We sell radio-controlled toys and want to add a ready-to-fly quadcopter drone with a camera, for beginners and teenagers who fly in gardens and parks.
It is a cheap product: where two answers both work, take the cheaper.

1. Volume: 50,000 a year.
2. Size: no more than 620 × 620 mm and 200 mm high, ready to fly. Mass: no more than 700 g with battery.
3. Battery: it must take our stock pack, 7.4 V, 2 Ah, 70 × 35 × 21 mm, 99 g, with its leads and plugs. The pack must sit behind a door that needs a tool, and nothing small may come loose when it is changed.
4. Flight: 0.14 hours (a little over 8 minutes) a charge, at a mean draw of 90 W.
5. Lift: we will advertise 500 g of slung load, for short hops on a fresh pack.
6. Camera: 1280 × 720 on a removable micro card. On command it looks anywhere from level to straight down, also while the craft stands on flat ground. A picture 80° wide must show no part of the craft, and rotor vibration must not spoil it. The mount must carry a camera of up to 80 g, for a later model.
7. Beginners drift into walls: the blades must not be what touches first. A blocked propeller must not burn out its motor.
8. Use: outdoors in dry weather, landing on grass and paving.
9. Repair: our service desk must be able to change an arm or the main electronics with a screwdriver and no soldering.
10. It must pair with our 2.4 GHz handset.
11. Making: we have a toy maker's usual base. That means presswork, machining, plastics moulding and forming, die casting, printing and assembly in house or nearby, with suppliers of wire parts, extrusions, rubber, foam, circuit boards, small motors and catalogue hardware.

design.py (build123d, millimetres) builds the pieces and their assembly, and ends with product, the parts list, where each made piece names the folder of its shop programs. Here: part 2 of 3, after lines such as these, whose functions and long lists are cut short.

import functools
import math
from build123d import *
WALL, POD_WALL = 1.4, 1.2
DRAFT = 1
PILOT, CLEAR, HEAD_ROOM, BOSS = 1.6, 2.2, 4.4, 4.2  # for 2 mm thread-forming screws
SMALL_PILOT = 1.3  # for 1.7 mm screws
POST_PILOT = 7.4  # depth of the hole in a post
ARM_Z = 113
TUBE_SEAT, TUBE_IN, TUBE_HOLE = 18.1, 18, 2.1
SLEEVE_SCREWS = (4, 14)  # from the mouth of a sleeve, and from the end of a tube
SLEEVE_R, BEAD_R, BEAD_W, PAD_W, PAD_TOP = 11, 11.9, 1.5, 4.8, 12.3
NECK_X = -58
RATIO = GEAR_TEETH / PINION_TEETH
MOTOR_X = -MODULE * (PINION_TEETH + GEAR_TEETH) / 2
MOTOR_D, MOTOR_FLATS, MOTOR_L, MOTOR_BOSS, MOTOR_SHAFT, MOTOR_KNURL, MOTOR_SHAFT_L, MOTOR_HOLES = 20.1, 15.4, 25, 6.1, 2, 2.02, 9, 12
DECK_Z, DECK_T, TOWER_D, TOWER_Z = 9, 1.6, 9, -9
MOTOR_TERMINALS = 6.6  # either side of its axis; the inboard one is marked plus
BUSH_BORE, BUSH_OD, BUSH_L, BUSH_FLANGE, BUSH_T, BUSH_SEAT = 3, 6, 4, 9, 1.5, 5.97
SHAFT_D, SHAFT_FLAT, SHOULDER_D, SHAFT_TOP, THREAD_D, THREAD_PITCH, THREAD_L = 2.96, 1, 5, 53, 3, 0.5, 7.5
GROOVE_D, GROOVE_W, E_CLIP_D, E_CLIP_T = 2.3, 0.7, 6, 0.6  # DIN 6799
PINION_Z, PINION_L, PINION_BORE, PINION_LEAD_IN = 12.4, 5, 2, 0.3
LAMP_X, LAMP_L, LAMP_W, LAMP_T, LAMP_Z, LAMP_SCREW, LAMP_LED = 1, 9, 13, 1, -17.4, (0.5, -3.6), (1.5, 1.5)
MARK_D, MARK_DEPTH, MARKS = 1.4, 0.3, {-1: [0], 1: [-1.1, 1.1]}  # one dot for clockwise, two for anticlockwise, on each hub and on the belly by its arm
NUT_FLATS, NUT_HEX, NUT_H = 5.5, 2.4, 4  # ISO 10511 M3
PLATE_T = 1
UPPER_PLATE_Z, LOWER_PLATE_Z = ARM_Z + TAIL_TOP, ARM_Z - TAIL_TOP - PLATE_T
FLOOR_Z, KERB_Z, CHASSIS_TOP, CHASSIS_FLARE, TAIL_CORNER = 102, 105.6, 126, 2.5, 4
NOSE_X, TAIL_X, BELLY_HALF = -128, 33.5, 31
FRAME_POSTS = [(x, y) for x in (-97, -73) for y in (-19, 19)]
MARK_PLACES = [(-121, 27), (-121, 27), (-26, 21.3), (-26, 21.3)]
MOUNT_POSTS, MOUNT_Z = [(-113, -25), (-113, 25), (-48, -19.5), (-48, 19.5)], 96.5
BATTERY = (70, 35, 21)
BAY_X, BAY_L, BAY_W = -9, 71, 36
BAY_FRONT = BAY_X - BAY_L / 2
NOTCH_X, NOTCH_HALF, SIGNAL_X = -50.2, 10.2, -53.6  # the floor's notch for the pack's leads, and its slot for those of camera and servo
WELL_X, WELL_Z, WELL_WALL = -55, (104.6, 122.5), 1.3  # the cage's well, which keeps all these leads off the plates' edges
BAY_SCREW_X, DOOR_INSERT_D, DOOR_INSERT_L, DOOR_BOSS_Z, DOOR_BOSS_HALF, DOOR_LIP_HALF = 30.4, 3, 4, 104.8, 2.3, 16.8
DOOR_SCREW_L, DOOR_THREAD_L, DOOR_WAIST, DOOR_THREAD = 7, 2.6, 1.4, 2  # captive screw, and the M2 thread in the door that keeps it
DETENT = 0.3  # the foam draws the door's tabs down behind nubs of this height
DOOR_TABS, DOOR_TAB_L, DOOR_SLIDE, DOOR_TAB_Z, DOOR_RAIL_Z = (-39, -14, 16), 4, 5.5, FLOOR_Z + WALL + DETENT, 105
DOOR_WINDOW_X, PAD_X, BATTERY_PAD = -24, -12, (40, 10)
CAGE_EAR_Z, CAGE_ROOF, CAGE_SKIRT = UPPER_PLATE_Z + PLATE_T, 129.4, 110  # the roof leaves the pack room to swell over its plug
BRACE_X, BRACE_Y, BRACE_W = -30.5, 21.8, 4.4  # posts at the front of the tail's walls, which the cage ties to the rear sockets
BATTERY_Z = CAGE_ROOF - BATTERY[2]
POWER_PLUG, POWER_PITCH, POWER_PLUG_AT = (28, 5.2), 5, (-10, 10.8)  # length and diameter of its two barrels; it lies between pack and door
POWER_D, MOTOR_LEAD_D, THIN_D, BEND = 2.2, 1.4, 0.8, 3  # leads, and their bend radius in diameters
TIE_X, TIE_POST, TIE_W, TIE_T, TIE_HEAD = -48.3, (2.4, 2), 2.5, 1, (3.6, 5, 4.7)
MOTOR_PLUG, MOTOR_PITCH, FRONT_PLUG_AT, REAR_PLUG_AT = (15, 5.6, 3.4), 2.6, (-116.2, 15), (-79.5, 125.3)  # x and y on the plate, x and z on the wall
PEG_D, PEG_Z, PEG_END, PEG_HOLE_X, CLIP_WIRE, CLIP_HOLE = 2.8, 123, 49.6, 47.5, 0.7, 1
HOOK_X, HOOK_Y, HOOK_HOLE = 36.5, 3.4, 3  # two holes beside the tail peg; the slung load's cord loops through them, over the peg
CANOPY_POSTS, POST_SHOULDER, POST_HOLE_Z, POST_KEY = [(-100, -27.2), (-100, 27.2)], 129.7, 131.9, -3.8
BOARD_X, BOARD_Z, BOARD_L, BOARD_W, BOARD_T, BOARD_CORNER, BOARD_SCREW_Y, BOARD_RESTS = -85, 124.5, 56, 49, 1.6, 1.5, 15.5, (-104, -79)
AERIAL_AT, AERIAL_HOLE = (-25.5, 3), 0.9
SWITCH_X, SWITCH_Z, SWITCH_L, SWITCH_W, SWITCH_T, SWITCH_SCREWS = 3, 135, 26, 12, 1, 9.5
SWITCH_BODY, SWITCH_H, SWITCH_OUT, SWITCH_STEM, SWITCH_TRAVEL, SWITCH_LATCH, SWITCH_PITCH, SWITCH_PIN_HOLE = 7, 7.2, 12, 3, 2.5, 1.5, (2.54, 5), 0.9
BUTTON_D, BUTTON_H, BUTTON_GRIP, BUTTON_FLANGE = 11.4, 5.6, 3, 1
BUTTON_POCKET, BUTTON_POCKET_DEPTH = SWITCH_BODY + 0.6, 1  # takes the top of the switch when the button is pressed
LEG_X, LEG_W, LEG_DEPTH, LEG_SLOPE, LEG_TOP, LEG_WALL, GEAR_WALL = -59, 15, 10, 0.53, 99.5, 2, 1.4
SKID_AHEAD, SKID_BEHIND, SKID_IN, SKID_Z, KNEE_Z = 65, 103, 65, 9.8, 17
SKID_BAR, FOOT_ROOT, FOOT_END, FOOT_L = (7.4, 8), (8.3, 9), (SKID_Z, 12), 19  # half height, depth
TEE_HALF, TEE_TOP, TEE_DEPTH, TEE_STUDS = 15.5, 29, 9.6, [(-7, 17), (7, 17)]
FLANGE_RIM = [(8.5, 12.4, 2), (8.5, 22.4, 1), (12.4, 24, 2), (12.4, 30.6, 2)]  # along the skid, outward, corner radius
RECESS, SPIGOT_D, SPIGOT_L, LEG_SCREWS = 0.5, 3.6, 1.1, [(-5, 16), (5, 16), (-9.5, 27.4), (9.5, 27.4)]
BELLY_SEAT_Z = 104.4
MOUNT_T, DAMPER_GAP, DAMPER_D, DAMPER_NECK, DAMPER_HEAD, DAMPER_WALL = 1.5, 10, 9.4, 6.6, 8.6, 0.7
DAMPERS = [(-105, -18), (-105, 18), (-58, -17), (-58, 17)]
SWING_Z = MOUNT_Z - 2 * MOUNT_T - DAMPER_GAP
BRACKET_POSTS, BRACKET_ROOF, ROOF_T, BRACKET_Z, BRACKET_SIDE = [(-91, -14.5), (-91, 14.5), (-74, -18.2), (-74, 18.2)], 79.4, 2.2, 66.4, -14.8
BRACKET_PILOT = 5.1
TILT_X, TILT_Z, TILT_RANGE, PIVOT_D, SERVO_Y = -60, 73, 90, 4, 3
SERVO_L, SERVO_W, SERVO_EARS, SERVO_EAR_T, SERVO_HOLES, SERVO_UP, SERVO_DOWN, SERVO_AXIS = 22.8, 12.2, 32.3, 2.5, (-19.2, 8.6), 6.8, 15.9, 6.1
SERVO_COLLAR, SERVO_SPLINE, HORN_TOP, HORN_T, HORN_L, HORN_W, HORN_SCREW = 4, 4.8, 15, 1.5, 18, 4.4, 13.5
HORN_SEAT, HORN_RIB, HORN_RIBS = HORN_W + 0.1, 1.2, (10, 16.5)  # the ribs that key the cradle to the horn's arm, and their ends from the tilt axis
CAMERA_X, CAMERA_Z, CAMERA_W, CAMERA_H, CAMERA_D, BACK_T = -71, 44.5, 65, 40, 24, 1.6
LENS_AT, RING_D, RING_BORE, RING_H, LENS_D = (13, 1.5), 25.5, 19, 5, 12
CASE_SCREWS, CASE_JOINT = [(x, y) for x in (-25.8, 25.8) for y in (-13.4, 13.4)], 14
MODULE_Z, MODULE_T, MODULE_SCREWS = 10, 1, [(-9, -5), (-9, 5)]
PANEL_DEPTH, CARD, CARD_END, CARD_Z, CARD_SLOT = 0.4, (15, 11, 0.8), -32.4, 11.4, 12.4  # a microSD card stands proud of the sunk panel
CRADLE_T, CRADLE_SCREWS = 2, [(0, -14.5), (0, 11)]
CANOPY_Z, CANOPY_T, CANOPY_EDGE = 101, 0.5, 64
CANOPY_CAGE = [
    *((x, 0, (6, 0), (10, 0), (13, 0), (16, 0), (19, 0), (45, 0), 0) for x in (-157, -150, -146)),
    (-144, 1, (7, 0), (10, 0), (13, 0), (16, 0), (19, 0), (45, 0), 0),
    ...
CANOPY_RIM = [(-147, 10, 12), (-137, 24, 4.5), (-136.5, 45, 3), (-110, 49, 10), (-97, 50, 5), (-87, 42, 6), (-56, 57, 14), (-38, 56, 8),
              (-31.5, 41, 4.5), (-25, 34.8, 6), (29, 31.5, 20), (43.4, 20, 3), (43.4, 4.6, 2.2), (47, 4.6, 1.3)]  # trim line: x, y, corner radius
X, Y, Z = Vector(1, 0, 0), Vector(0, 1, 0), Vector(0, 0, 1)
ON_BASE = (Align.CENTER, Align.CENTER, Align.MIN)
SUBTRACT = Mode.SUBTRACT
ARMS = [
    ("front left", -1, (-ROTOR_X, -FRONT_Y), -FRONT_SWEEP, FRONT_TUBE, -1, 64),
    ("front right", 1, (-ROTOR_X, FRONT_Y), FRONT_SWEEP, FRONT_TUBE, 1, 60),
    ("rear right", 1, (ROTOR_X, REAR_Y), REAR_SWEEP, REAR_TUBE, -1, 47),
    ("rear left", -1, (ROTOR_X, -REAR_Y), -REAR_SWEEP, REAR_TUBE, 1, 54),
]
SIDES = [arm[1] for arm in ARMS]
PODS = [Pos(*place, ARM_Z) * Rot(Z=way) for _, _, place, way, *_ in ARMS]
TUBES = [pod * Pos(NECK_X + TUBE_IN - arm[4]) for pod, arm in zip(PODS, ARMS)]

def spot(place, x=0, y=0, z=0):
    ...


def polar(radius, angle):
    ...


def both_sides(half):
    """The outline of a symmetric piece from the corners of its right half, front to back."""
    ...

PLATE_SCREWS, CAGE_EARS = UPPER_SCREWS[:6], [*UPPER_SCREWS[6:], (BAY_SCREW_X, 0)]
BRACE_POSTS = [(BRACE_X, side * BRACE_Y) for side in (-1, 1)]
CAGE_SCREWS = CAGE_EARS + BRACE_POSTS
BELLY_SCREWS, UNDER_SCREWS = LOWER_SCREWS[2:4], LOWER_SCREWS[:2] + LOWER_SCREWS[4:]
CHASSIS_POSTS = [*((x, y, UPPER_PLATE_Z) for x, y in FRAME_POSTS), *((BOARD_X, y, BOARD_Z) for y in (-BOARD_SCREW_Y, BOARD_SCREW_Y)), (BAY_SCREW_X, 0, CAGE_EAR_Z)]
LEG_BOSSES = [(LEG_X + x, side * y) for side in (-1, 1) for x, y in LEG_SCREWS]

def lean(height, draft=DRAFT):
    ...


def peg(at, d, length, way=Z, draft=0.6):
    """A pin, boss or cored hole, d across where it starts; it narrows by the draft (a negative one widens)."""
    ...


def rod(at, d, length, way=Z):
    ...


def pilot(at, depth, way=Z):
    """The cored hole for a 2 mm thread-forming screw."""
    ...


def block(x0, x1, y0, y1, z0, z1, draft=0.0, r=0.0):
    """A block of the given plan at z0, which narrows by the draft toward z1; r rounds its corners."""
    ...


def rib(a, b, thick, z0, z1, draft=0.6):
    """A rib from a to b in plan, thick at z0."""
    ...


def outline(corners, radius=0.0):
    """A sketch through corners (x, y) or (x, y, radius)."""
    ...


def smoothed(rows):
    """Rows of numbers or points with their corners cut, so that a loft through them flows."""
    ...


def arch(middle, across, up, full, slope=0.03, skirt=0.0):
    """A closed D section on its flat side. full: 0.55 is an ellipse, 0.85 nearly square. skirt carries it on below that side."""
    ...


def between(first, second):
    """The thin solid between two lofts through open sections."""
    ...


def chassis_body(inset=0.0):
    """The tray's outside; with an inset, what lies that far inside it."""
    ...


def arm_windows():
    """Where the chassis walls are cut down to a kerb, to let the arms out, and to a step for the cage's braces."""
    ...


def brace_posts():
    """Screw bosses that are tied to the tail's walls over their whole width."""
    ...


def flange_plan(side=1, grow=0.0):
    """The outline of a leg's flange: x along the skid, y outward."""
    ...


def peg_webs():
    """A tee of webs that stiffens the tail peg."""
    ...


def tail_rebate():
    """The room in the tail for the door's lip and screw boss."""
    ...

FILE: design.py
def make_chassis():
    floor, webs, flange = FLOOR_Z + WALL, peg_webs(), FLANGE_RIM[-1][0] + 0.2
    pads = [extrude(Pos(LEG_X, 0, floor - 0.2) * flange_plan(side, 1.2), RECESS + 0.2, dir=Z) & chassis_body(WALL / 2) for side in (-1, 1)]
    with BuildPart() as chassis:
        add(chassis_body())
        add(chassis_body(WALL) - peg((BAY_SCREW_X, 0, floor - 1), BOSS + 0.2, CAGE_EAR_Z - floor + 1) - rib((BAY_SCREW_X, 0), (TAIL_X + 3, 0), 1.2, floor - 1, CAGE_EAR_Z), mode=SUBTRACT)
        add([post & chassis_body(WALL / 2) for post in brace_posts()])
        add(arm_windows(), mode=SUBTRACT)
        add(pads)
        for side in (-1, 1):  # recesses for the legs; they run out at the belly's edge
            extrude(Pos(LEG_X, 0, FLOOR_Z) * flange_plan(side, 0.2), RECESS, dir=Z, mode=SUBTRACT)
            add(block(LEG_X - flange, LEG_X + flange, *sorted((side * (BELLY_HALF - 3), side * (BELLY_HALF + 1))), FLOOR_Z, FLOOR_Z + RECESS), mode=SUBTRACT)
        add([peg((x, y, floor), BOSS + 0.2, UPPER_PLATE_Z - floor) for x, y in FRAME_POSTS])
        add([peg((BOARD_X, y, floor), BOSS + 0.3, BOARD_Z - floor) for y in (-BOARD_SCREW_Y, BOARD_SCREW_Y)])
        add([peg((x, 0, floor), 2.8, BOARD_Z - floor) for x in BOARD_RESTS])
        for x, y in LEG_BOSSES:  # these bear under the lower plate, and stand down into the leg's flange
            add([peg((x, y, floor), BOSS - 0.2, LOWER_PLATE_Z - floor), peg((x, y, FLOOR_Z + RECESS), SPIGOT_D, SPIGOT_L, -Z)])
        for side in (-1, 1):
            for (u, v), (x, y) in zip(LEG_SCREWS[:2], LEG_SCREWS[2:]):
                add([rib((LEG_X + u, side * v), (LEG_X + x, side * y), 1.1, floor, KERB_Z), rib((LEG_X + x, side * y), (LEG_X + x, side * (BELLY_HALF - 0.5)), 2.4, floor, KERB_Z)])
        add([peg((x, y, floor), HEAD_ROOM + 2.4, LOWER_PLATE_Z - floor) for x, y in BELLY_SCREWS])
        add(block(BAY_SCREW_X - DOOR_BOSS_HALF - 1.4, TAIL_X - 0.3, -DOOR_BOSS_HALF - 1.4, DOOR_BOSS_HALF + 1.4, floor, DOOR_BOSS_Z + WALL, DRAFT))
        add(peg((BAY_SCREW_X, 0, floor), 2 * DOOR_INSERT_D, DOOR_BOSS_Z + DOOR_INSERT_L - floor))
        add(tail_rebate(), mode=SUBTRACT)
        add([peg((x, y, FLOOR_Z), BOSS + 0.2, FLOOR_Z - MOUNT_Z, -Z) for x, y in MOUNT_POSTS])
        add([rod((TAIL_X, 0, PEG_Z), PEG_D, PEG_END - TAIL_X, X), *webs])  # the canopy's tail peg
        add(rod((PEG_HOLE_X, 0, PEG_Z - 2), CLIP_HOLE, 4), mode=SUBTRACT)
        add([rod((HOOK_X, way * HOOK_Y, PEG_Z - 2), HOOK_HOLE, 4) for way in (-1, 1)], mode=SUBTRACT)
        add([pilot((x, y, top), POST_PILOT, -Z) for x, y, top in CHASSIS_POSTS], mode=SUBTRACT)
        add([pilot((x, y, CAGE_EAR_Z), POST_PILOT, -Z) for x, y in BRACE_POSTS], mode=SUBTRACT)
        add([peg((x, y, FLOOR_Z), 2.4, top - POST_PILOT - FLOOR_Z) for x, y, top in CHASSIS_POSTS[:-1]], mode=SUBTRACT)  # the posts are cored from below
        add([*(pilot((x, y, MOUNT_Z), POST_PILOT) for x, y in MOUNT_POSTS), *(pilot((x, y, FLOOR_Z + RECESS - SPIGOT_L), 5) for x, y in LEG_BOSSES)], mode=SUBTRACT)
        add([hole for x, y in BELLY_SCREWS for hole in (rod((x, y, FLOOR_Z), HEAD_ROOM, BELLY_SEAT_Z - FLOOR_Z), rod((x, y, FLOOR_Z), CLEAR, 5))], mode=SUBTRACT)
        add([rod((BAY_SCREW_X, 0, DOOR_BOSS_Z), DOOR_INSERT_D, DOOR_INSERT_L), peg((BAY_SCREW_X, 0, DOOR_BOSS_Z), 2.4, 6.2)], mode=SUBTRACT)  # for an M2 heat-set insert
        with BuildSketch(Plane.XZ):  # detent nubs
            with Locations(*[(x + DOOR_TAB_L / 2 + 0.6, floor) for x in DOOR_TABS]):
                Trapezoid(1.1, DETENT, 35, align=(Align.CENTER, Align.MIN))
        extrude(amount=BAY_W / 2 + 1.3, both=True)
        with BuildSketch(Plane.XY.offset(FLOOR_Z)):
            with Locations((BAY_X, 0)):
                RectangleRounded(BAY_L, BAY_W, 0.5)
            with Locations((BAY_FRONT, 0)):
                RectangleRounded(2 * (BAY_FRONT - NOTCH_X), 2 * NOTCH_HALF, 1.5)
            with Locations(*[(x + DOOR_SLIDE, 0) for x in DOOR_TABS]):
                Rectangle(DOOR_TAB_L + 0.6, BAY_W + 3.2)
            with Locations((SIGNAL_X, 0)):
                RectangleRounded(3.6, 18, 1.2)
        extrude(amount=WALL + DETENT, mode=SUBTRACT)
        add([rod((x + u, arm[1] * y, FLOOR_Z), MARK_D, MARK_DEPTH) for arm, (x, y) in zip(ARMS, MARK_PLACES) for u in MARKS[arm[5]]], mode=SUBTRACT)
    return chassis.part


def cage_room(grow=0.0):
    x0, x1 = BAY_FRONT, BAY_FRONT + BAY_L
    return block(x0 - grow - 0.1, x1 + grow + 0.1, -BAY_W / 2 - grow - 0.1, BAY_W / 2 + grow + 0.1, CAGE_SKIRT - 1, CAGE_ROOF + grow, 0.6, 1 + grow)


def cage_windows():
    plans = [(-39, -24, -13, 13), (-17, -8, 6, 25), (-17, -8, -25, -6), (3, 21, 7.5, 25), (3, 21, -25, -7.5)]
    return [block(*plan, CAGE_EAR_Z, CAGE_ROOF + 2, -3, 2) for plan in plans]


def lead_well():
    """The room in front of the pack for its leads and those of the main board."""
    return block(WELL_X - 0.2, BAY_FRONT + 3, -NOTCH_HALF - 0.2, NOTCH_HALF + 0.2, WELL_Z[0] - 1, WELL_Z[1] + 2.5, 0.6, 1.2)


def make_battery_cage():
    x0, x1, half = BAY_FRONT - 1.3, BAY_FRONT + BAY_L + 1.3, BAY_W / 2 + 1.3
    top, well = CAGE_ROOF + 1.2, NOTCH_HALF + WELL_WALL + 0.1
    with BuildPart() as cage:
        add([block(x0, x1, -half, half, CAGE_EAR_Z, top, 0.6, 2.2), block(x0, x1, -half, half, CAGE_EAR_Z, CAGE_SKIRT, 0.6, 2.2)])
        with BuildSketch(Plane.XY.offset(CAGE_EAR_Z)):
            for x, y in CAGE_EARS:
                SlotCenterPoint((x + (2.5 if y else -2.5), y * 0.87), (x, y), 5.4 if y else 4.8)
            with Locations((BRACE_X + BRACE_W / 2, 0)):  # a brace along each side, which hangs the tail on the front ear
                RectangleRounded(BRACE_X + BRACE_W / 2 - BAY_FRONT, 2 * BRACE_Y + BRACE_W, BRACE_W / 2, align=(Align.MAX, Align.CENTER))
            with Locations(*CAGE_SCREWS):
                Circle(CLEAR / 2, mode=SUBTRACT)
        extrude(amount=WALL)
        add([block(WELL_X - WELL_WALL, x0 + 1.1, -well, well, CAGE_EAR_Z, z, 0.6, 0.8) for z in WELL_Z])
        add(block(TIE_X - TIE_POST[0] / 2, TIE_X + TIE_POST[0] / 2, -NOTCH_HALF - 0.2 - TIE_POST[1], -NOTCH_HALF - 0.2, CAGE_EAR_Z, WELL_Z[1] + TIE_W + 1.5, 0.6, 0.4))  # post for the leads' tie
        add([block(BOARD_X + BOARD_L / 2 - 1.2, WELL_X - 0.3, *sorted((way * (well - 1.4), way * (well - 0.1))), CAGE_EAR_Z, BOARD_Z, 0.6) for way in (-1, 1)])  # rests under the board's sockets
        add([cage_room(), lead_well()], mode=SUBTRACT)
        add(cage_windows(), mode=SUBTRACT)
        posts = [(SWITCH_X + way * SWITCH_SCREWS, 0) for way in (-1, 1)]
        add([peg((x, y, top), BOSS, SWITCH_Z - top) for x, y in posts])
        add([rod((x, y, SWITCH_Z), PILOT, SWITCH_Z - top + 0.3, -Z) for x, y in posts], mode=SUBTRACT)
    return cage.part


def make_battery_door():
    """Its rails stop it in the bay both where the screw meets its insert and where the tabs meet their notches."""
    half = BAY_W / 2
    with BuildPart() as door:
        with BuildSketch(Plane.XY.offset(FLOOR_Z)):
            add(outline(both_sides([(NOTCH_X - 0.6, NOTCH_HALF + 0.6, 1.5), (BAY_FRONT - 0.6, NOTCH_HALF + 0.6, 0.5), (BAY_FRONT - 0.6, half + 1.5, 1.5), (TAIL_X, half + 1.5, 1.5)])))
        extrude(amount=WALL, dir=-Z, taper=6)
        add(block(TAIL_X - 1.2, TAIL_X, -DOOR_LIP_HALF, DOOR_LIP_HALF, FLOOR_Z, DOOR_BOSS_Z, DRAFT))
        add(block(BAY_SCREW_X - DOOR_BOSS_HALF, TAIL_X - 0.5, -DOOR_BOSS_HALF, DOOR_BOSS_HALF, FLOOR_Z, DOOR_BOSS_Z, DRAFT))
        for way in (-1, 1):
            add(block(BAY_FRONT + 0.1, BAY_FRONT + BAY_L - DOOR_SLIDE - 0.1, *sorted((way * (half - 1.5), way * (half - 0.25))), FLOOR_Z, DOOR_RAIL_Z))
            for x in DOOR_TABS:
                add(block(x - DOOR_TAB_L / 2, x + DOOR_TAB_L / 2, *sorted((way * (half - 1), way * (half + 1.3))), DOOR_TAB_Z, DOOR_RAIL_Z))
                add(block(x - DOOR_TAB_L / 2 - 0.5, x + DOOR_TAB_L / 2 + 0.5, *sorted((way * (half - 0.25), way * (half + 3))), FLOOR_Z - 2, FLOOR_Z), mode=SUBTRACT)
        with BuildSketch(Plane.XY.offset(FLOOR_Z - WALL)):  # thumb rib, and the lugs at the window
            SlotArc(ThreePointArc((12, -8), (14.5, 0), (12, 8)), 1.2)
            with Locations((DOOR_WINDOW_X - 5.2, -4.6), (DOOR_WINDOW_X - 5.2, 4.6)):
                Rectangle(2.8, 1.2)
        extrude(amount=-0.7)
        with BuildSketch(Plane.XY.offset(FLOOR_Z)):
            with Locations((DOOR_WINDOW_X, 0)):
                RectangleRounded(12, 8, 1)
            with Locations((BAY_SCREW_X, 0)):
                Circle(DOOR_THREAD / 2)
        extrude(amount=-WALL, mode=SUBTRACT)
        add(rod((BAY_SCREW_X, 0, FLOOR_Z), 2.4, DOOR_BOSS_Z - FLOOR_Z), mode=SUBTRACT)  # takes the screw's thread once it is undone
    return door.part


def make_canopy_post():
    shoulder, hole = POST_SHOULDER - CAGE_EAR_Z, POST_HOLE_Z - CAGE_EAR_Z
    with BuildPart() as post:
        add([peg((0, 0, 0), BOSS + 0.1, shoulder), peg((0, 0, shoulder), PEG_D, hole + 2 - shoulder)])
        fillet(post.edges().sort_by(Axis.Z)[-1], 0.6)
        with BuildSketch():  # a foot whose pin turns the clip's hole the right way
            SlotCenterPoint((POST_KEY / 2, 0), (POST_KEY, 0), 3)
        extrude(amount=1.2)
        add(rod((POST_KEY, 0, 0), CLEAR - 0.15, PLATE_T, -Z))
        add([peg((0, 0, 0), PILOT + 0.15, POST_PILOT), rod((-3, 0, hole), CLIP_HOLE, 6, X)], mode=SUBTRACT)
    return post.part


def canopy_net(lift=0.0):
    """Rows of control points for the canopy's inner face, or for a face that lies so far outside it."""
    cage = []
    for x, crown, *sides, edge in CANOPY_CAGE:
        half = [*sides, (CANOPY_EDGE, edge)]
        cage.append([Vector(x, -y, z) for y, z in half[::-1]] + [Vector(x, 0, crown)] + [Vector(x, y, z) for y, z in half])
    net = list(zip(*(smoothed(smoothed(column))[1:-1] for column in zip(*map(smoothed, cage)))))
    at = lambda i, k: net[min(max(i, 0), len(net) - 1)][min(max(k, 0), len(net[0]) - 1)]
    return [[p + (at(i + 1, k) - at(i - 1, k)).cross(at(i, k + 1) - at(i, k - 1)).normalized() * lift for k, p in enumerate(row)] for i, row in enumerate(net)]


def canopy_section(poles):
    spans = len(poles) - 3
    return Edge.make_bspline(poles, [0] * 3 + list(range(spans + 1)) + [spans] * 3, 3)


CANOPY_HOLES = [(SWITCH_X, 0, BUTTON_D + 1.2), *((x, y, PEG_D + 1.2) for x, y in CANOPY_POSTS)]  # x, y, diameter
TAB_HOLE = PEG_D + 0.7


def make_canopy():
    with BuildPart() as canopy:
        add(between(*([canopy_section(row) for row in canopy_net(lift)] for lift in (0, CANOPY_T))))
        extrude(Pos(Z=-5) * outline(both_sides(CANOPY_RIM)), 70, dir=Z, mode=Mode.INTERSECT)
        add([*(rod((x, y, 20), d, 40) for x, y, d in CANOPY_HOLES), rod((40, 0, PEG_Z - CANOPY_Z), TAB_HOLE, 12, X)], mode=SUBTRACT)
    return canopy.part


def make_power_button():
    with BuildPart() as button:
        add([peg((0, 0, 0), BUTTON_D, BUTTON_H, Z, DRAFT), rod((0, 0, 0), BUTTON_D + 2.4, BUTTON_FLANGE)])  # the canopy keeps the flange in
        fillet(button.edges().sort_by(Axis.Z)[-1], 0.8)
        add(peg((0, 0, 0), BUTTON_D - 2.4, BUTTON_H - WALL, Z, DRAFT) - peg((0, 0, 0), 6, BUTTON_H, Z, -DRAFT), mode=SUBTRACT)
        grip, pocket = SWITCH_STEM / 2 - 0.02, BUTTON_POCKET / 2
        add(block(-pocket, pocket, -pocket, pocket, 0, BUTTON_POCKET_DEPTH, 10, 0.3), mode=SUBTRACT)
        add([block(-grip, grip, -grip, grip, 0, BUTTON_GRIP), peg((0, 0, BUTTON_GRIP), 2.2, BUTTON_H - WALL - BUTTON_GRIP)], mode=SUBTRACT)
    return button.part


def circuit_board(length, width, thick, holes):
    with BuildPart() as board:
        with BuildSketch():
            RectangleRounded(length, width, BOARD_CORNER)
            with Locations(*holes):
                Circle(CLEAR / 2, mode=SUBTRACT)
        extrude(amount=thick)
    return board.part


def make_main_board():
    with BuildPart() as board:
        add(circuit_board(BOARD_L, BOARD_W, BOARD_T, [(0, -BOARD_SCREW_Y), (0, BOARD_SCREW_Y)]))
        with Locations(AERIAL_AT):
            Hole(AERIAL_HOLE / 2)
    return board.part


def make_switch_board():
    with BuildPart() as board:
        add(circuit_board(SWITCH_L, SWITCH_W, SWITCH_T, [(-SWITCH_SCREWS, 0), (SWITCH_SCREWS, 0)]))
        with GridLocations(*SWITCH_PITCH, 3, 2):
            Hole(SWITCH_PIN_HOLE / 2)
    return board.part


# Landing gear: x along the skid, y up from the floor, z outward from the middle

def gear_inner_side(up):
    """How far out the flat, open side of the landing gear lies at that height."""
    return SKID_IN - LEG_SLOPE * max(up - KNEE_Z, 0)


def inboard():
    """All that lies on the open side of the landing gear."""
    side = [(-20, -10), (-20, SKID_IN), (KNEE_Z, SKID_IN), (LEG_TOP, gear_inner_side(LEG_TOP)), (LEG_TOP + 20, gear_inner_side(LEG_TOP)), (LEG_TOP + 20, -10)]
    return Solid.extrude(Face(Wire.make_polygon([(-150, y, z) for y, z in side])), X * 300)


def gear_bodies(rear, share=0.0):
    """Leg, tee and skid, or what lies a share of their walls inside them. rear: the sign of x toward the tail."""
    inset, leg_inset = share * GEAR_WALL, share * LEG_WALL
    leg = [arch(Vector(0, y, gear_inner_side(y)), X * (LEG_W / 2 - leg_inset), Z * (LEG_DEPTH - 1.1 * leg_inset), 0.5, 0.04, 3) for y in (KNEE_Z + 3, LEG_TOP + inset + 0.5)]

    def section(x, size, tilt=0):
        half, deep = size
        return Pos(rear * x, SKID_Z, SKID_IN) * Rot(Y=rear * tilt) * arch(Vector(), Y * (half - inset), Z * (deep - inset), 0.56, 0.04, 4)

    ahead, behind = FOOT_L - SKID_AHEAD, SKID_BEHIND - FOOT_L
    skid = [(section(ahead - 3, SKID_BAR), section(behind + 3, SKID_BAR)),
            (section(inset - SKID_AHEAD, FOOT_END, 0.8), section(ahead - inset, FOOT_ROOT, -2)), (section(behind + inset, FOOT_ROOT, 2), section(SKID_BEHIND - inset, FOOT_END, -0.8))]
    with BuildPart() as tee:
        with BuildSketch(Plane.XY.offset(SKID_IN - 12)):
            Polygon((-TEE_HALF, 0.9), (TEE_HALF, 0.9), (TEE_HALF, 20), (LEG_W / 2 + 2, TEE_TOP), (-LEG_W / 2 - 2, TEE_TOP), (-TEE_HALF, 20), align=None)
            if inset:
                offset(amount=-inset, kind=Kind.INTERSECTION)
        extrude(amount=30, dir=Z, taper=DRAFT)
        face = SKID_IN + TEE_DEPTH
        with BuildSketch(Plane.YZ):
            Polygon((-4, 40), (-4, face - 12), (7, face), (20.5, face), (TEE_TOP + 5, face - 11), (TEE_TOP + 5, 40), align=None)
            if inset:
                offset(amount=-inset, kind=Kind.INTERSECTION)
        extrude(amount=30, both=True, mode=Mode.INTERSECT)
    return [Solid.make_loft(leg, ruled=True), tee.part, *(Solid.make_loft(pair, ruled=True) for pair in skid)]


def over_flange():
    """All that lies above the underside of the leg's flange, which is drafted both ways from the parting."""
    parting = gear_inner_side(LEG_TOP)
    under = LEG_TOP - lean(parting - LEG_SCREWS[0][1], 0.6)
    return block(-20, 20, under, LEG_TOP + 40, parting, 8, 0.6) + block(-20, 20, under, LEG_TOP + 40, parting, 35, 0.6)


def leg_flange():
    """The flange that seats in the belly, on the spigots round its four screws."""
    seat = Plane((0, FLOOR_Z + RECESS, 0), x_dir=X, z_dir=-Y)
    with BuildPart() as flange:
        with BuildSketch(seat):
            add(flange_plan())
            with Locations(*LEG_SCREWS):
                Circle(CLEAR / 2, mode=SUBTRACT)
        extrude(amount=4, dir=-Y)
        add([rod(seat.from_local_coords(at), SPIGOT_D + 0.25, SPIGOT_L + 0.05, -Y) for at in LEG_SCREWS], mode=SUBTRACT)
        add(over_flange(), mode=Mode.INTERSECT)
    return flange.part


@functools.cache
def landing_gear(rear):
    cell = 13.6
    ribs = [rib((-way * 8, y), (way * 8, y + cell), 1, gear_inner_side(y + cell) - 2, gear_inner_side(y) + 12, -0.6) for y in (TEE_TOP + k * cell for k in range(5)) for way in (1, -1)]
    ribs += [rib((rear * x, SKID_Z - way * 9), (rear * (x + 14), SKID_Z + way * 9), 1, SKID_IN - 4, SKID_IN + 14, -0.6) for x, way in ((-45.5, 1), (-30, -1), (16, 1), (33, -1), (50, 1), (67, -1))]
    ribs += [rib((way * TEE_HALF, 2), (-way * LEG_W / 2, TEE_TOP), 1.1, SKID_IN - 10, SKID_IN + 14, -0.6) for way in (1, -1)]
    outer, rooms = gear_bodies(rear), gear_bodies(rear, 1)
    with BuildPart() as gear:
        add(outer)
        add(rooms[0].fuse(*rooms[1:]).cut(*ribs), mode=SUBTRACT)
        add(inboard(), mode=SUBTRACT)
        add(leg_flange())
        with BuildSketch(Plane.XY.offset(SKID_IN + TEE_DEPTH)):  # moulded screw heads
            with Locations(*TEE_STUDS):
                Circle(2.5)
        extrude(amount=1.1, taper=30)
        with Locations(*[(x, y, SKID_IN + TEE_DEPTH + 1.1) for x, y in TEE_STUDS]):
            Box(2.8, 0.8, 1, mode=SUBTRACT)
            Box(0.8, 2.8, 1, mode=SUBTRACT)
    return gear.part


def make_left_landing_gear():
    return landing_gear(1)


def make_right_landing_gear():
    return mirror(landing_gear(1), Plane.YZ)


# Camera mount

def damper_plate(rim, hollow, windows, holes):
    """hollow: how far forward the curved rear edge reaches, and its radius."""
    with BuildPart() as plate:
        with BuildSketch():
            add(outline(both_sides(rim)))
            with Locations((sum(hollow), 0)):
                Circle(hollow[1], mode=SUBTRACT)
            for x, length, width in windows:
                with Locations((x, 0)):
                    RectangleRounded(length, width, 3, mode=SUBTRACT)
            with Locations(*DAMPERS):
                Circle(DAMPER_NECK / 2 + 0.05, mode=SUBTRACT)
            with Locations(*holes):
                Circle(CLEAR / 2, mode=SUBTRACT)
        extrude(amount=MOUNT_T, dir=Z)
    return plate.part


def make_upper_damper_plate():
    rim = [(-111, 12, 8), (-118.5, 26, 2.5), (-111.5, 30.5, 2.5), (-96, 18.5, 15), (-69, 18.5, 10), (-61, 22.4, 4), (-44.8, 23, 3)]
    return damper_plate(rim, (SIGNAL_X - 1.8, 18), [(-94, 22, 20), (-68.5, 17, 20)], MOUNT_POSTS)


def make_lower_damper_plate():
    rim = [(-104, 8, 5), (-112.4, 18, 4), (-105.6, 25.4, 4), (-96.5, 18.6, 8), (-80, 21, 10), (-63, 21.4, 5), (-52.4, 23.8, 4)]
    return damper_plate(rim, (-58, 14), [(-89, 20, 18), (-69, 13, 18)], BRACKET_POSTS)


def damper_wall():
    """The middle line of a damper's wall, as radius and height: two folds between the necks."""
    neck, fold, gap = (DAMPER_NECK - DAMPER_WALL) / 2, (DAMPER_D - DAMPER_WALL) / 2, (DAMPER_GAP - DAMPER_WALL) / 2
    half = [(neck, DAMPER_GAP / 2 + MOUNT_T + 1.1), (neck, gap), (fold, gap - 0.3), (fold, 1.3), (neck, 0.6)]
    return FilletPolyline(*half, *((r, -z) for r, z in half[::-1]), radius=0.7)


def make_damper():
    """A thin bellows of 35 Shore A, 0.4 N/mm: on four of them the camera's mount rings at 30 Hz, well under the rotors' 58 Hz."""
    with BuildPart() as damper:
        with BuildSketch(Plane.XZ):
            with BuildLine():
                damper_wall()
            trace(line_width=DAMPER_WALL)
            for way in (1, -1):  # the heads that button into the plates
                seat = DAMPER_GAP / 2 + MOUNT_T
                Polygon(*[(r / 2, way * (seat + z)) for r, z in ((DAMPER_NECK - 0.2, 0), (DAMPER_HEAD, 0), (DAMPER_HEAD, 0.5), (DAMPER_NECK + 0.6, 1.1), (DAMPER_NECK - 0.2, 1.1))[::way]], align=None)
        revolve(axis=Axis.Z)
    return damper.part


def make_tilt_bracket():
    top, servo_front = BRACKET_ROOF + ROOF_T, TILT_X + SERVO_AXIS - SERVO_L
    with BuildPart() as bracket:
        add(block(-92, -48, BRACKET_SIDE, 11.2, BRACKET_ROOF, BRACKET_Z, 0.6, 2))
        add(block(-92 + 1.5, -40, BRACKET_SIDE + 1.5, 9.7, BRACKET_ROOF, BRACKET_Z - 1, -0.6, 1), mode=SUBTRACT)
        add(block(servo_front - 6, -40, 0, 15, BRACKET_ROOF, BRACKET_Z - 1, -DRAFT), mode=SUBTRACT)
        with BuildSketch(Plane.XY.offset(BRACKET_ROOF)):
            add(outline(both_sides([(-96, 20.5, 2), (-71, 20.5, 3), (-64.5, -BRACKET_SIDE, 3), (-48, -BRACKET_SIDE, 2)])))
        extrude(amount=ROOF_T, dir=Z)
        for x in SERVO_HOLES:  # lugs for the servo's ears
            add(block(TILT_X + x - 1.9, TILT_X + x + 1.9, SERVO_Y - 4.4, SERVO_Y + 0.06, BRACKET_ROOF, TILT_Z - 2.6, 0.6))
            add(rod((TILT_X + x, SERVO_Y + 1, TILT_Z), SMALL_PILOT, 7, -Y), mode=SUBTRACT)
        add(rod((TILT_X, BRACKET_SIDE + 0.5, TILT_Z), PIVOT_D - 0.2, 3.4, -Y))
        chamfer(bracket.edges().filter_by(GeomType.CIRCLE).filter_by(lambda e: abs(e.arc_center.Z - TILT_Z) < 0.01).sort_by(Axis.Y)[0], 0.3)
        add([post for x, y in BRACKET_POSTS for post in (peg((x, y, top), BOSS, SWING_Z - top), peg((x, y, BRACKET_ROOF), BOSS - 0.2, 1.9, -Z))])
        add([pilot((x, y, SWING_Z), BRACKET_PILOT, -Z) for x, y in BRACKET_POSTS], mode=SUBTRACT)
    return bracket.part


# The cradle and the camera share one frame: x to the left, y up, z forward from the camera's back
CRADLE_AXIS = (TILT_Z - CAMERA_Z, CAMERA_X - TILT_X)
IDLE_EAR, DRIVE_EAR = -BRACKET_SIDE + 0.3, -(SERVO_Y + HORN_TOP - HORN_T)


def make_cradle():
    up, back = CRADLE_AXIS

    def ear(x, thick, corners):
        """A cheek that stands back from the plate and thins toward its tip."""
        with BuildPart() as cheek:
            extrude(Plane.YZ.offset(x - 1) * outline(corners), thick + 2, dir=X)
            add(block(x - 0.08, x + thick + 0.08, -40, 60, 0, -20, 0.55), mode=Mode.INTERSECT)
        return cheek.part

    with BuildPart() as cradle:
        with BuildSketch():
            add(outline([(-7, -21.6, 2), (7, -21.6, 2), (7, 6, 3), (IDLE_EAR + 2.2, 6, 2), (IDLE_EAR + 2.2, 17.5, 0.5), (DRIVE_EAR - 0.1, 17.5, 0.5), (DRIVE_EAR - 0.1, 6, 2), (-7, 6, 3)]))
            with Locations(*CRADLE_SCREWS):
                Circle(CLEAR / 2, mode=SUBTRACT)
        extrude(amount=CRADLE_T, dir=-Z)
        add(block(-5, 5, -21.6, -CAMERA_H / 2 - 0.2, -1, 2.8))  # ledge under the camera
        add(ear(IDLE_EAR, 2.1, [(8, -1, 0.2), (17.3, -1, 0.2), (up + 4.6, back + 3, 3), (up + 4, back - 4.6, 3.6), (up - 4, back - 4.6, 3), (8.3, -4, 2)]))
        add(ear(DRIVE_EAR, 3.8, [(8, -1, 0.2), (17.3, -1, 0.2), (up - 8.4, back - 3.6, 1.5), (8.4, back - 3.6, 2)]))
        with BuildSketch(Plane.YZ.offset(DRIVE_EAR + 0.1)):  # the horn's arm lies between these ribs, which take its torque
            with Locations(*[(up - sum(HORN_RIBS) / 2, back + way * (HORN_SEAT + HORN_RIB) / 2) for way in (-1, 1)]):
                Rectangle(HORN_RIBS[1] - HORN_RIBS[0], HORN_RIB)
        extrude(amount=-HORN_T, taper=DRAFT)
        chamfer(cradle.edges().group_by(Axis.X)[0].filter_by(Axis.Y).filter_by(lambda e: abs(e.center().Z - back) < HORN_SEAT / 2 + 0.1), 0.3)
        add([rod((10, up, back), PIVOT_D, 12, X), rod((-10, up - HORN_SCREW, back), SMALL_PILOT, 12, -X)], mode=SUBTRACT)
        add([block(x - 0.8, x + 0.8, -8, -2, -CRADLE_T, -CRADLE_T - 4, DRAFT) for x in (-3.2, 3.2)])  # finger lugs
    return cradle.part


def camera_shell(inset=0.0):
    w, h = CAMERA_W / 2 - inset, CAMERA_H / 2 - inset
    return block(-w, w, -h, h, BACK_T, CAMERA_D - inset, DRAFT, 2.4 - inset / 2)


def camera_panel(way):
    """The sunk panel in one side of the case, which runs out at its rim and its underside."""
    side = Plane((way * (CAMERA_W / 2 - PANEL_DEPTH), 0, BACK_T), x_dir=Y, z_dir=(way, 0, lean(1)))
    return extrude(side * outline([(-CAMERA_H / 2 - 2, -way * 0.5, 0.1), (15, -way * 0.5, 0.1), (15, way * 15.4, 6), (-CAMERA_H / 2 - 2, way * 15.4, 0.1)]), 15, dir=X * way)


def card_notch():
    """A notch from the right side's rim; the back's tongue closes it but for the slot of a 15 x 11 x 1 microSD card."""
    return block(-CAMERA_W / 2 - 1, 2.4 - CAMERA_W / 2, -CARD_SLOT / 2 - 0.2, CARD_SLOT / 2 + 0.2, BACK_T - 1, CARD_Z + 1.2, DRAFT)


def camera_notch():
    """The way for the camera's lead."""
    return block(-2.6, 2.6, 17, 23, BACK_T - 1, 5.6, 3)


def make_camera_case():
    lens_x, lens_y = LENS_AT
    inside = CAMERA_D - WALL
    with BuildPart() as case:
        add(camera_shell())
        fillet(case.edges().group_by(Axis.Z)[-1], 0.9)
        add(camera_shell(WALL), mode=SUBTRACT)
        add(rod((lens_x, lens_y, CAMERA_D), RING_BORE - 0.1, 2.8))  # spigot for the lens ring
        add([rod((lens_x, lens_y, inside - 1), LENS_D + 0.5, 6), peg((lens_x, lens_y, CAMERA_D + 0.6), LENS_D + 0.5, 2.3, Z, -42)], mode=SUBTRACT)
        for places, z in ((CASE_SCREWS, CASE_JOINT), (MODULE_SCREWS, MODULE_Z + MODULE_T)):
            add([peg((x, y, z), BOSS - 0.2, inside - z, Z, -0.6) for x, y in places])
            add([pilot((x, y, z), inside - z - 0.4) for x, y in places], mode=SUBTRACT)
        add([camera_panel(1), camera_panel(-1)], mode=SUBTRACT)
        add([camera_notch(), card_notch()], mode=SUBTRACT)
    return case.part

def make_camera_back():
    w, h = CAMERA_W / 2, CAMERA_H / 2
    with BuildPart() as back:
        add(block(-w, w, -h, h, 0, BACK_T, r=2.4))
        chamfer(back.edges().group_by(Axis.Z)[0], 0.5)
        lip = WALL + 0.15
        add(block(lip - w, w - lip, lip - h, h - lip, BACK_T, BACK_T + 1.5, r=1.6) - block(lip + 1 - w, w - lip - 1, lip + 1 - h, h - lip - 1, 0, 5, r=0.8))
        add(block(PANEL_DEPTH - w, PANEL_DEPTH + 1.3 - w, -CARD_SLOT / 2, CARD_SLOT / 2, BACK_T, CARD_Z - 0.4, DRAFT))
        add([peg((x, y, BACK_T), HEAD_ROOM + 2.1, CASE_JOINT - BACK_T) for x, y in CASE_SCREWS])
        add([peg((x, y, BACK_T), BOSS, 3.6) for x, y in CRADLE_SCREWS])
        add([peg((x, y, 0), HEAD_ROOM, CASE_JOINT - WALL) for x, y in CASE_SCREWS], mode=SUBTRACT)
        with Locations(*CASE_SCREWS):
            Hole(CLEAR / 2)
        with Locations(*CRADLE_SCREWS):
            Hole(PILOT / 2)
    return back.part


def make_lens_ring():
    with BuildPart() as ring:
        add(peg((0, 0, 0), RING_D, RING_H, Z, DRAFT))
        chamfer(ring.edges().sort_by(Axis.Z)[-1], 0.8)
        add(peg((0, 0, RING_H), RING_BORE, RING_H, -Z, -0.6), mode=SUBTRACT)
        with PolarLocations(RING_D / 2, 40):
            add(Rot(Z=45) * block(-0.4, 0.4, -0.4, 0.4, 0.8, RING_H + 1, -DRAFT), mode=SUBTRACT)
    return ring.part


# Bought parts

def cross_head_screw(d, length, head_d, head_h, tip):
    with BuildPart() as screw:
        with BuildSketch(Plane.XZ):
            with BuildLine():
                Polyline((0, head_h), (0, -length), (d / 2 - tip[1], -length), (d / 2, tip[0] - length), (d / 2, 0), (head_d / 2, 0), (head_d / 2, 0.5 * head_h))
                ThreePointArc((head_d / 2, 0.5 * head_h), (0.4 * head_d, 0.85 * head_h), (0.22 * head_d, head_h))
                Line((0.22 * head_d, head_h), (0, head_h))
            make_face()
        revolve(axis=Axis.Z)
        with Locations((0, 0, head_h)):
            Box(0.52 * head_d, 0.22 * d, head_h, mode=SUBTRACT)
            Box(0.22 * d, 0.52 * head_d, head_h, mode=SUBTRACT)
    return screw.part


def make_tapping_screw(d, length):
    return cross_head_screw(d, length, 1.9 * d, 0.83 * d, (0.8 * d, 0.4 * d))


def make_machine_screw(length):
    return cross_head_screw(2, length, 4, 1.6, (0.25, 0.25))


def make_door_screw():
    """Its thread is run once through the door's, in which its waist then turns freely."""
    with BuildPart() as screw:
        add(make_machine_screw(DOOR_SCREW_L))
        add(rod((0, 0, 0), 2.2, DOOR_SCREW_L - DOOR_THREAD_L, -Z) - rod((0, 0, 0), DOOR_WAIST, DOOR_SCREW_L, -Z), mode=SUBTRACT)
    return screw.part


def make_lock_nut():
    flats = NUT_FLATS / 2
    with BuildPart() as nut:
        with BuildSketch():
            RegularPolygon(flats, 6, major_radius=False)
        extrude(amount=NUT_H)
        with BuildSketch(Plane.XZ):
            bore = THREAD_D / 2
            Polygon((bore, 0), (flats - 0.02, 0), (flats + 0.6, 0.45), (flats + 0.6, NUT_HEX - 0.45), (flats - 0.02, NUT_HEX), (2.6, NUT_HEX), (2.6, NUT_H - 0.4), (2.2, NUT_H), (bore, NUT_H), align=None)
        revolve(axis=Axis.Z, mode=Mode.INTERSECT)
    return nut.part


def make_shaft_clip():
    with BuildPart() as clip:
        with BuildSketch():
            Circle(E_CLIP_D / 2)
            Circle(GROOVE_D / 2, mode=SUBTRACT)
            Rectangle(E_CLIP_D, 1.94, align=(Align.MIN, Align.CENTER), mode=SUBTRACT)
        extrude(amount=E_CLIP_T)
    return clip.part


def make_door_insert():
    with BuildPart() as insert:
        add(rod((0, 0, 0), DOOR_INSERT_D, DOOR_INSERT_L, -Z))
        Hole(1)
    return insert.part


def make_battery_pad():
    """Foam of 9 mm, which holds the pack against the cage's roof. It is drawn as fitted, squeezed by three tenths."""
    with BuildPart() as pad:
        Box(*BATTERY_PAD, BATTERY_Z - FLOOR_Z, align=ON_BASE)
    return pad.part


def make_bush():
    with BuildPart() as bush:
        add([rod((0, 0, BUSH_T), BUSH_OD, BUSH_L, -Z), rod((0, 0, 0), BUSH_FLANGE, BUSH_T)])
        Hole(BUSH_BORE / 2)
        rims = bush.edges().filter_by(GeomType.CIRCLE).group_by(Axis.Z)
        chamfer(rims[0] + rims[-1], 0.2)
    return bush.part


def make_motor():
    with BuildPart() as motor:
        for less, length in ((0, MOTOR_L - 5), (1, MOTOR_L)):
            with BuildSketch():
                Circle((MOTOR_D - less) / 2)
                Rectangle(MOTOR_D, MOTOR_FLATS - less, mode=Mode.INTERSECT)
            extrude(amount=-length)
        add([rod((0, 0, 0), MOTOR_BOSS, 1.6), rod((0, 0, -MOTOR_L), MOTOR_BOSS, 1.5, -Z)])
        add([block(x - 0.2, x + 0.2, -1, 1, -MOTOR_L, -MOTOR_L - 2.5) for x in (-MOTOR_TERMINALS, MOTOR_TERMINALS)])
        add(rod((-MOTOR_TERMINALS, 3, -MOTOR_L), 1.4, 0.3), mode=SUBTRACT)  # marks plus
        add([rod((0, 0, 2), MOTOR_SHAFT + 0.06, MOTOR_L + 1, -Z), *(rod((x, 0, 0), 2, 3.2, -Z) for x in (-MOTOR_HOLES / 2, MOTOR_HOLES / 2))], mode=SUBTRACT)
        add(rod((0, 0, -4), 12.6, 15, -Z), mode=SUBTRACT)
    return motor.part


def make_motor_armature():
    with BuildPart() as armature:
        add(rod((0, 0, MOTOR_SHAFT_L), MOTOR_SHAFT, MOTOR_SHAFT_L + MOTOR_L - 1.2, -Z))
        add(rod((0, 0, MOTOR_SHAFT_L), MOTOR_KNURL, MOTOR_SHAFT_L - 3, -Z))
        chamfer(armature.edges().sort_by(Axis.Z)[-1], 0.2)
        add(rod((0, 0, -4.2), 12, 14.6, -Z))
    return armature.part


def make_servo():
    x0, x1 = SERVO_AXIS - SERVO_L, SERVO_AXIS
    with BuildPart() as case:
        add(block(x0, x1, -SERVO_W / 2, SERVO_W / 2, -SERVO_DOWN, SERVO_UP, r=0.6))
        add(block((x0 + x1 - SERVO_EARS) / 2, (x0 + x1 + SERVO_EARS) / 2, -SERVO_W / 2, SERVO_W / 2, 0, SERVO_EAR_T, r=1))
        add([rod((0, 0, SERVO_UP), 11.6, SERVO_COLLAR), rod((-6.6, 0, SERVO_UP), 5.6, SERVO_COLLAR)])
        add([rod((0, 0, SERVO_UP + SERVO_COLLAR), SERVO_SPLINE + 0.1, 2, -Z), *(rod((x, 0, 0), 2, SERVO_EAR_T) for x in SERVO_HOLES)], mode=SUBTRACT)
    return case.part


def make_servo_output():
    with BuildPart() as output:
        add(rod((0, 0, SERVO_UP + SERVO_COLLAR - 2), SERVO_SPLINE, 5))
    return output.part


def make_servo_horn():
    low = SERVO_UP + SERVO_COLLAR + 0.5
    with BuildPart() as horn:
        add(rod((0, 0, low), SERVO_SPLINE + 2.4, HORN_TOP - low))
        with BuildSketch(Plane.XY.offset(HORN_TOP)):
            SlotCenterPoint((0, (HORN_L - HORN_W / 2) / 2), (0, 0), HORN_W)
            with Locations((0, HORN_SCREW)):
                Circle(0.95, mode=SUBTRACT)
        extrude(amount=-HORN_T)
        add(rod((0, 0, low), SERVO_SPLINE, 2.5), mode=SUBTRACT)
        add(rod((0, 0, HORN_TOP), 3.6, 1))
    return horn.part


def make_camera_board():
    top, mouth = MODULE_Z + MODULE_T, CARD_END + 2
    with BuildPart() as board:
        add(block(mouth, 24, -9, 9.5, MODULE_Z, top, r=1))
        add([block(mouth, CARD_END + CARD[0] + 1.8, -7, 7, top, top + 1.8), block(-5, 4, -4.5, 4.5, top, top + 1.2), block(0, 8, 4, 8.5, MODULE_Z, MODULE_Z - 3)])
        add([rod((x, y, MODULE_Z), CLEAR, MODULE_T) for x, y in MODULE_SCREWS], mode=SUBTRACT)
        add(block(CARD_END, CARD_END + CARD[0], -CARD[1] / 2 - 0.05, CARD[1] / 2 + 0.05, CARD_Z, CARD_Z + CARD[2] + 0.05), mode=SUBTRACT)
    return board.part


def make_memory_card():
    with BuildPart() as card:
        add(block(0, CARD[0], -CARD[1] / 2, CARD[1] / 2, 0, CARD[2], r=0.8))
    return card.part


def make_camera_lens():
    (x, y), z = LENS_AT, MODULE_Z + MODULE_T
    with BuildPart() as lens:
        add([block(x - 7, x + 7, y - 7, y + 7, z, z + 5, r=1), rod((x, y, z), LENS_D, CAMERA_D + 1.6 - z)])
        add(peg((x, y, CAMERA_D + 1.6), 9.5, 1, -Z, 50), mode=SUBTRACT)
        with Locations((x, y, CAMERA_D - 4.5)):
            Sphere(6, arc_size1=55)
    return lens.part


def make_battery():
    with BuildPart() as pack:
        Box(*BATTERY, align=ON_BASE)
        fillet(pack.edges(), 1.5)
    return pack.part


def make_balance_plug():
    with BuildPart() as plug:
        Box(7.6, 9.9, 4.2, align=ON_BASE)
        add([rod((3.8, y, 2), 1.5, 5, -X) for y in (-2.5, 0, 2.5)], mode=SUBTRACT)  # three pins at 2.5 pitch
    return plug.part


def make_power_plug():
    """The pack's half and the craft's, mated, with ribs to pull them apart by."""
    length, d = POWER_PLUG
    with BuildPart() as plug:
        with BuildSketch():
            Rectangle(length, d / 2, align=(Align.CENTER, Align.MIN))
            with Locations(*[(way * x, d / 2) for way in (1, -1) for x in (0.1, 8.2, 9.4, 10.6, 11.8)]):
                Rectangle(0.5, 0.6, mode=SUBTRACT)
        barrel = revolve(axis=Axis.X, mode=Mode.PRIVATE)
        add([Pos(0, way * POWER_PITCH / 2) * barrel for way in (1, -1)])
        add(block(-length / 2, length / 2, -POWER_PITCH / 2, POWER_PITCH / 2, -1.2, 1.2))
    return plug.part


def make_cable_tie():
    """Drawn tight round the post and the two supply leads. A tab in its head frees it; the tail that tightens it again is left out here."""
    width, length = TIE_POST[0], TIE_POST[1] + 2 * POWER_D + 0.6
    with BuildPart() as tie:
        with BuildSketch():
            with Locations((0, length / 2)):
                RectangleRounded(width + 2 * TIE_T, length + 2 * TIE_T, TIE_T + 0.4)
                RectangleRounded(width, length, 0.4, mode=SUBTRACT)
        extrude(amount=TIE_W)
        add(block(-width / 2 - TIE_HEAD[0], -width / 2 - 0.1, TIE_POST[1] + 0.6, TIE_POST[1] + 0.6 + TIE_HEAD[1], (TIE_W - TIE_HEAD[2]) / 2, (TIE_W + TIE_HEAD[2]) / 2, r=0.5))
    return tie.part


def make_motor_plug():
    length, width, high = MOTOR_PLUG
    with BuildPart() as plug:
        Box(length, width, high, align=ON_BASE)
        add(block(0, length / 2, -width, width, high - 0.5, high + 1), mode=SUBTRACT)
        add(block(-1, 3, -0.8, 0.8, high - 0.6, high + 0.6))
    return plug.part


def make_aerial():
    """A quarter wave of sleeved wire, bent back under the canopy."""
    with BuildPart() as aerial:
        with BuildLine(Plane.XZ) as wire:
            FilletPolyline((0, BOARD_T), (0, 15), (20, 20), radius=7)
        with BuildSketch(Plane.XY.offset(BOARD_T)):
            Circle(0.6)
        sweep(path=wire.wire())
        add(rod((0, 0, BOARD_T), AERIAL_HOLE - 0.2, BOARD_T + 0.8, -Z))
    return aerial.part


def make_power_switch():
    half = SWITCH_BODY / 2
    with BuildPart() as body:
        add(block(-half, half, -half, half, 0, SWITCH_H))
        chamfer(body.edges().group_by(Axis.Z)[-1], 0.3)
        add([block(-1.6, 1.6, -1.6, 1.6, SWITCH_H - 1, SWITCH_H), block(-2.1, 2.1, -2.1, 2.1, SWITCH_H - 1.75 - SWITCH_TRAVEL, SWITCH_H - 0.75)], mode=SUBTRACT)
        with GridLocations(*SWITCH_PITCH, 3, 2):
            add(block(-0.3, 0.3, -0.15, 0.15, 0, -3.5))
    return body.part


def make_switch_stem():
    half = SWITCH_STEM / 2
    with BuildPart() as stem:
        add([block(-2, 2, -2, 2, SWITCH_H - 1.75, SWITCH_H - 0.75), block(-half, half, -half, half, SWITCH_H - 1, SWITCH_OUT)])
        chamfer(stem.edges().group_by(Axis.Z)[-1], 0.3)
    return stem.part


def make_body_clip():
    """A wire clip whose straight leg lies along x through the post's hole, while its bent leg grips the post."""
    grip = (PEG_D + CLIP_WIRE) / 2
    with BuildPart() as clip:
        with BuildLine() as wire:
            FilletPolyline((-4.5, 0), (8, 0), (8, 4), (4.4, 4), (2.9, 0.6), (0.9, grip), (-0.9, grip), (-2.6, 0.8), (-4.5, 2), radius=[1.9, 1.9, 1.4, 0.7, 1.4, 1.4, 0.8])
        with BuildSketch(Plane.YZ.offset(-4.5)):
            Circle(CLIP_WIRE / 2)
        sweep(path=wire.wire())
    return clip.part


# Places

FLIP = Rot(X=180)
ROTORS = [Pos(*arm[2], ARM_Z) * Rot(Z=arm[6]) for arm in ARMS]
MOTORS = [pod * Pos(MOTOR_X, 0, DECK_Z) for pod in PODS]
PINIONS = [pod * Pos(MOTOR_X, 0, PINION_Z) * Rot(Z=180 - RATIO * (arm[6] - arm[3])) for pod, arm in zip(PODS, ARMS)]
LAMPS = [pod * Pos(LAMP_X, 0, LAMP_Z + LAMP_T) * FLIP for pod in PODS]
SIDE_WALL = BELLY_HALF + lean(REAR_PLUG_AT[1] - FLOOR_Z, CHASSIS_FLARE) - WALL
MOTOR_PLUGS = [*(Pos(FRONT_PLUG_AT[0], side * FRONT_PLUG_AT[1], CAGE_EAR_Z) * Rot(Z=side * 90) for side in SIDES[:2]),
               *(Pos(REAR_PLUG_AT[0], side * SIDE_WALL, REAR_PLUG_AT[1]) * Rot(X=side * (90 - CHASSIS_FLARE)) for side in SIDES[2:])]
INSERTS = [end for pod, tube in zip(PODS, TUBES) for end in (pod * Pos(NECK_X + TUBE_IN) * Rot(Z=180), tube)]
BOARD, SWITCH = Pos(BOARD_X, 0, BOARD_Z), Pos(SWITCH_X, 0, SWITCH_Z + SWITCH_T)
SERVO = Plane((TILT_X, SERVO_Y, TILT_Z), x_dir=X, z_dir=Y).location
CAMERA = Plane((CAMERA_X, 0, CAMERA_Z), x_dir=-Y, z_dir=-X).location
PLUG = Pos(*POWER_PLUG_AT, FLOOR_Z + POWER_PLUG[1] / 2)
TIE = Pos(TIE_X, -NOTCH_HALF - 0.2 - TIE_POST[1], WELL_Z[1])
BALANCE_PLUG = Pos(-31.5, 0, BATTERY_Z + BATTERY[2])


def sleeve_screws(mouth, inward):
    """Two screws from above, then two from below."""
    return [mouth * turn * Pos(inward * x, 0, PAD_TOP) for turn in (Rot(), FLIP) for x in SLEEVE_SCREWS]


def named(piece, first, last=None):
    return [f"{piece}-{k}" for k in range(first, (last or first) + 1)]


def share(piece, arm, count):
    """The copies of a piece that belong to the arm of that number."""
    return named(piece, count * (arm - 1) + 1, count * arm)


def put(copies, way, travel=30):
    return {"put": [copies] if isinstance(copies, str) else copies, "from": list(way), "travel": travel}


MOTOR_SCREW = "Motor screw, thread lock"
TUBE_NAMES = named("Front tube", 1, 2) + named("Rear tube", 1, 2)
PROPELLER_NAMES = ["Clockwise propeller-1", "Anticlockwise propeller-1", "Clockwise propeller-2", "Anticlockwise propeller-2"]


def arm_steps(k):
    out = Vector(*polar(1, ARMS[k - 1][3]))
    bushes, inserts, neck, root = share("Bush", k, 2), share("Tube insert", k, 2), share("Neck screw", k, 4), share("Socket screw", k, 4)
    drive = [{"put": [f"Motor carrier-{k}"]}, put(bushes[0], Z), put(bushes[1], -Z), put(f"@motor {k}", -Z, 45), put(share(MOTOR_SCREW, k, 2), Z),
             put(f"Rotor shaft-{k}", Z, 40), put(f"Shaft clip-{k}", out, 15), put(f"Main gear-{k}", Z, 50)]
    arm = [{"put": [f"Lower pod shell-{k}"]}, put(f"Lamp board-{k}", Z), put(f"Lamp screw-{k}", Z), put(f"@drive {k}", Z), put(share("Carrier screw", k, 3), -Z),
           put(f"@tube {k}", Z), put(neck[2:], -Z), put(f"Upper pod shell-{k}", Z, 60), put(neck[:2], Z),
           put(f"Root socket-{k}", -out), put(root[:2], Z), put(root[2:], -Z)]
    return [{"group": f"motor {k}", "steps": [{"put": [f"Motor-{k}", f"Motor armature-{k}"]}, put(f"Pinion-{k}", Z)]}, {"group": f"drive {k}", "steps": drive},
            {"group": f"tube {k}", "steps": [{"put": [TUBE_NAMES[k - 1]]}, put(inserts[0], out), put(inserts[1], -out)]}, {"group": f"arm {k}", "steps": arm},
            {"group": f"cap {k}", "steps": [{"put": [f"Propeller cap-{k}"]}, put(f"Lock nut-{k}", -Z)]}]


def root_steps(k):
    """An arm is set on its dowels and screwed to the lower plate before the next one comes."""
    return [put(f"@arm {k}", Z, 40), put([f"Lower plate screw-{n}" for n in ((k, k + 2) if k < 3 else (k + 2,))], -Z)]


def lead(d, colour, *corners, on_camera=0):
    """A cable that runs straight from corner to corner and is bent round each; so many of its last corners move with the camera."""
    points = [Vector(corner) for corner in corners]
    ways = [(b - a).normalized() for a, b in zip(points, points[1:])]
    body = lambda k: "camera" if k >= len(points) - on_camera else "frame"
    through = [[body(0), list(points[0]), list(ways[0])]]
    for k, (before, after) in enumerate(zip(ways, ways[1:]), 1):
        tangent = lean(BEND * d, before.get_angle(after) / 2)
        through += [[body(k), list(points[k] - before * tangent), list(before)], [body(k), list(points[k] + after * tangent), list(after)]]
    return {"d": d, "finish": f"{colour} plastic", "through": [*through, [body(len(points) - 1), list(points[-1]), list(ways[-1])]]}


def on_board(at, up=0):
    return spot(BOARD, *at, BOARD_T + up)
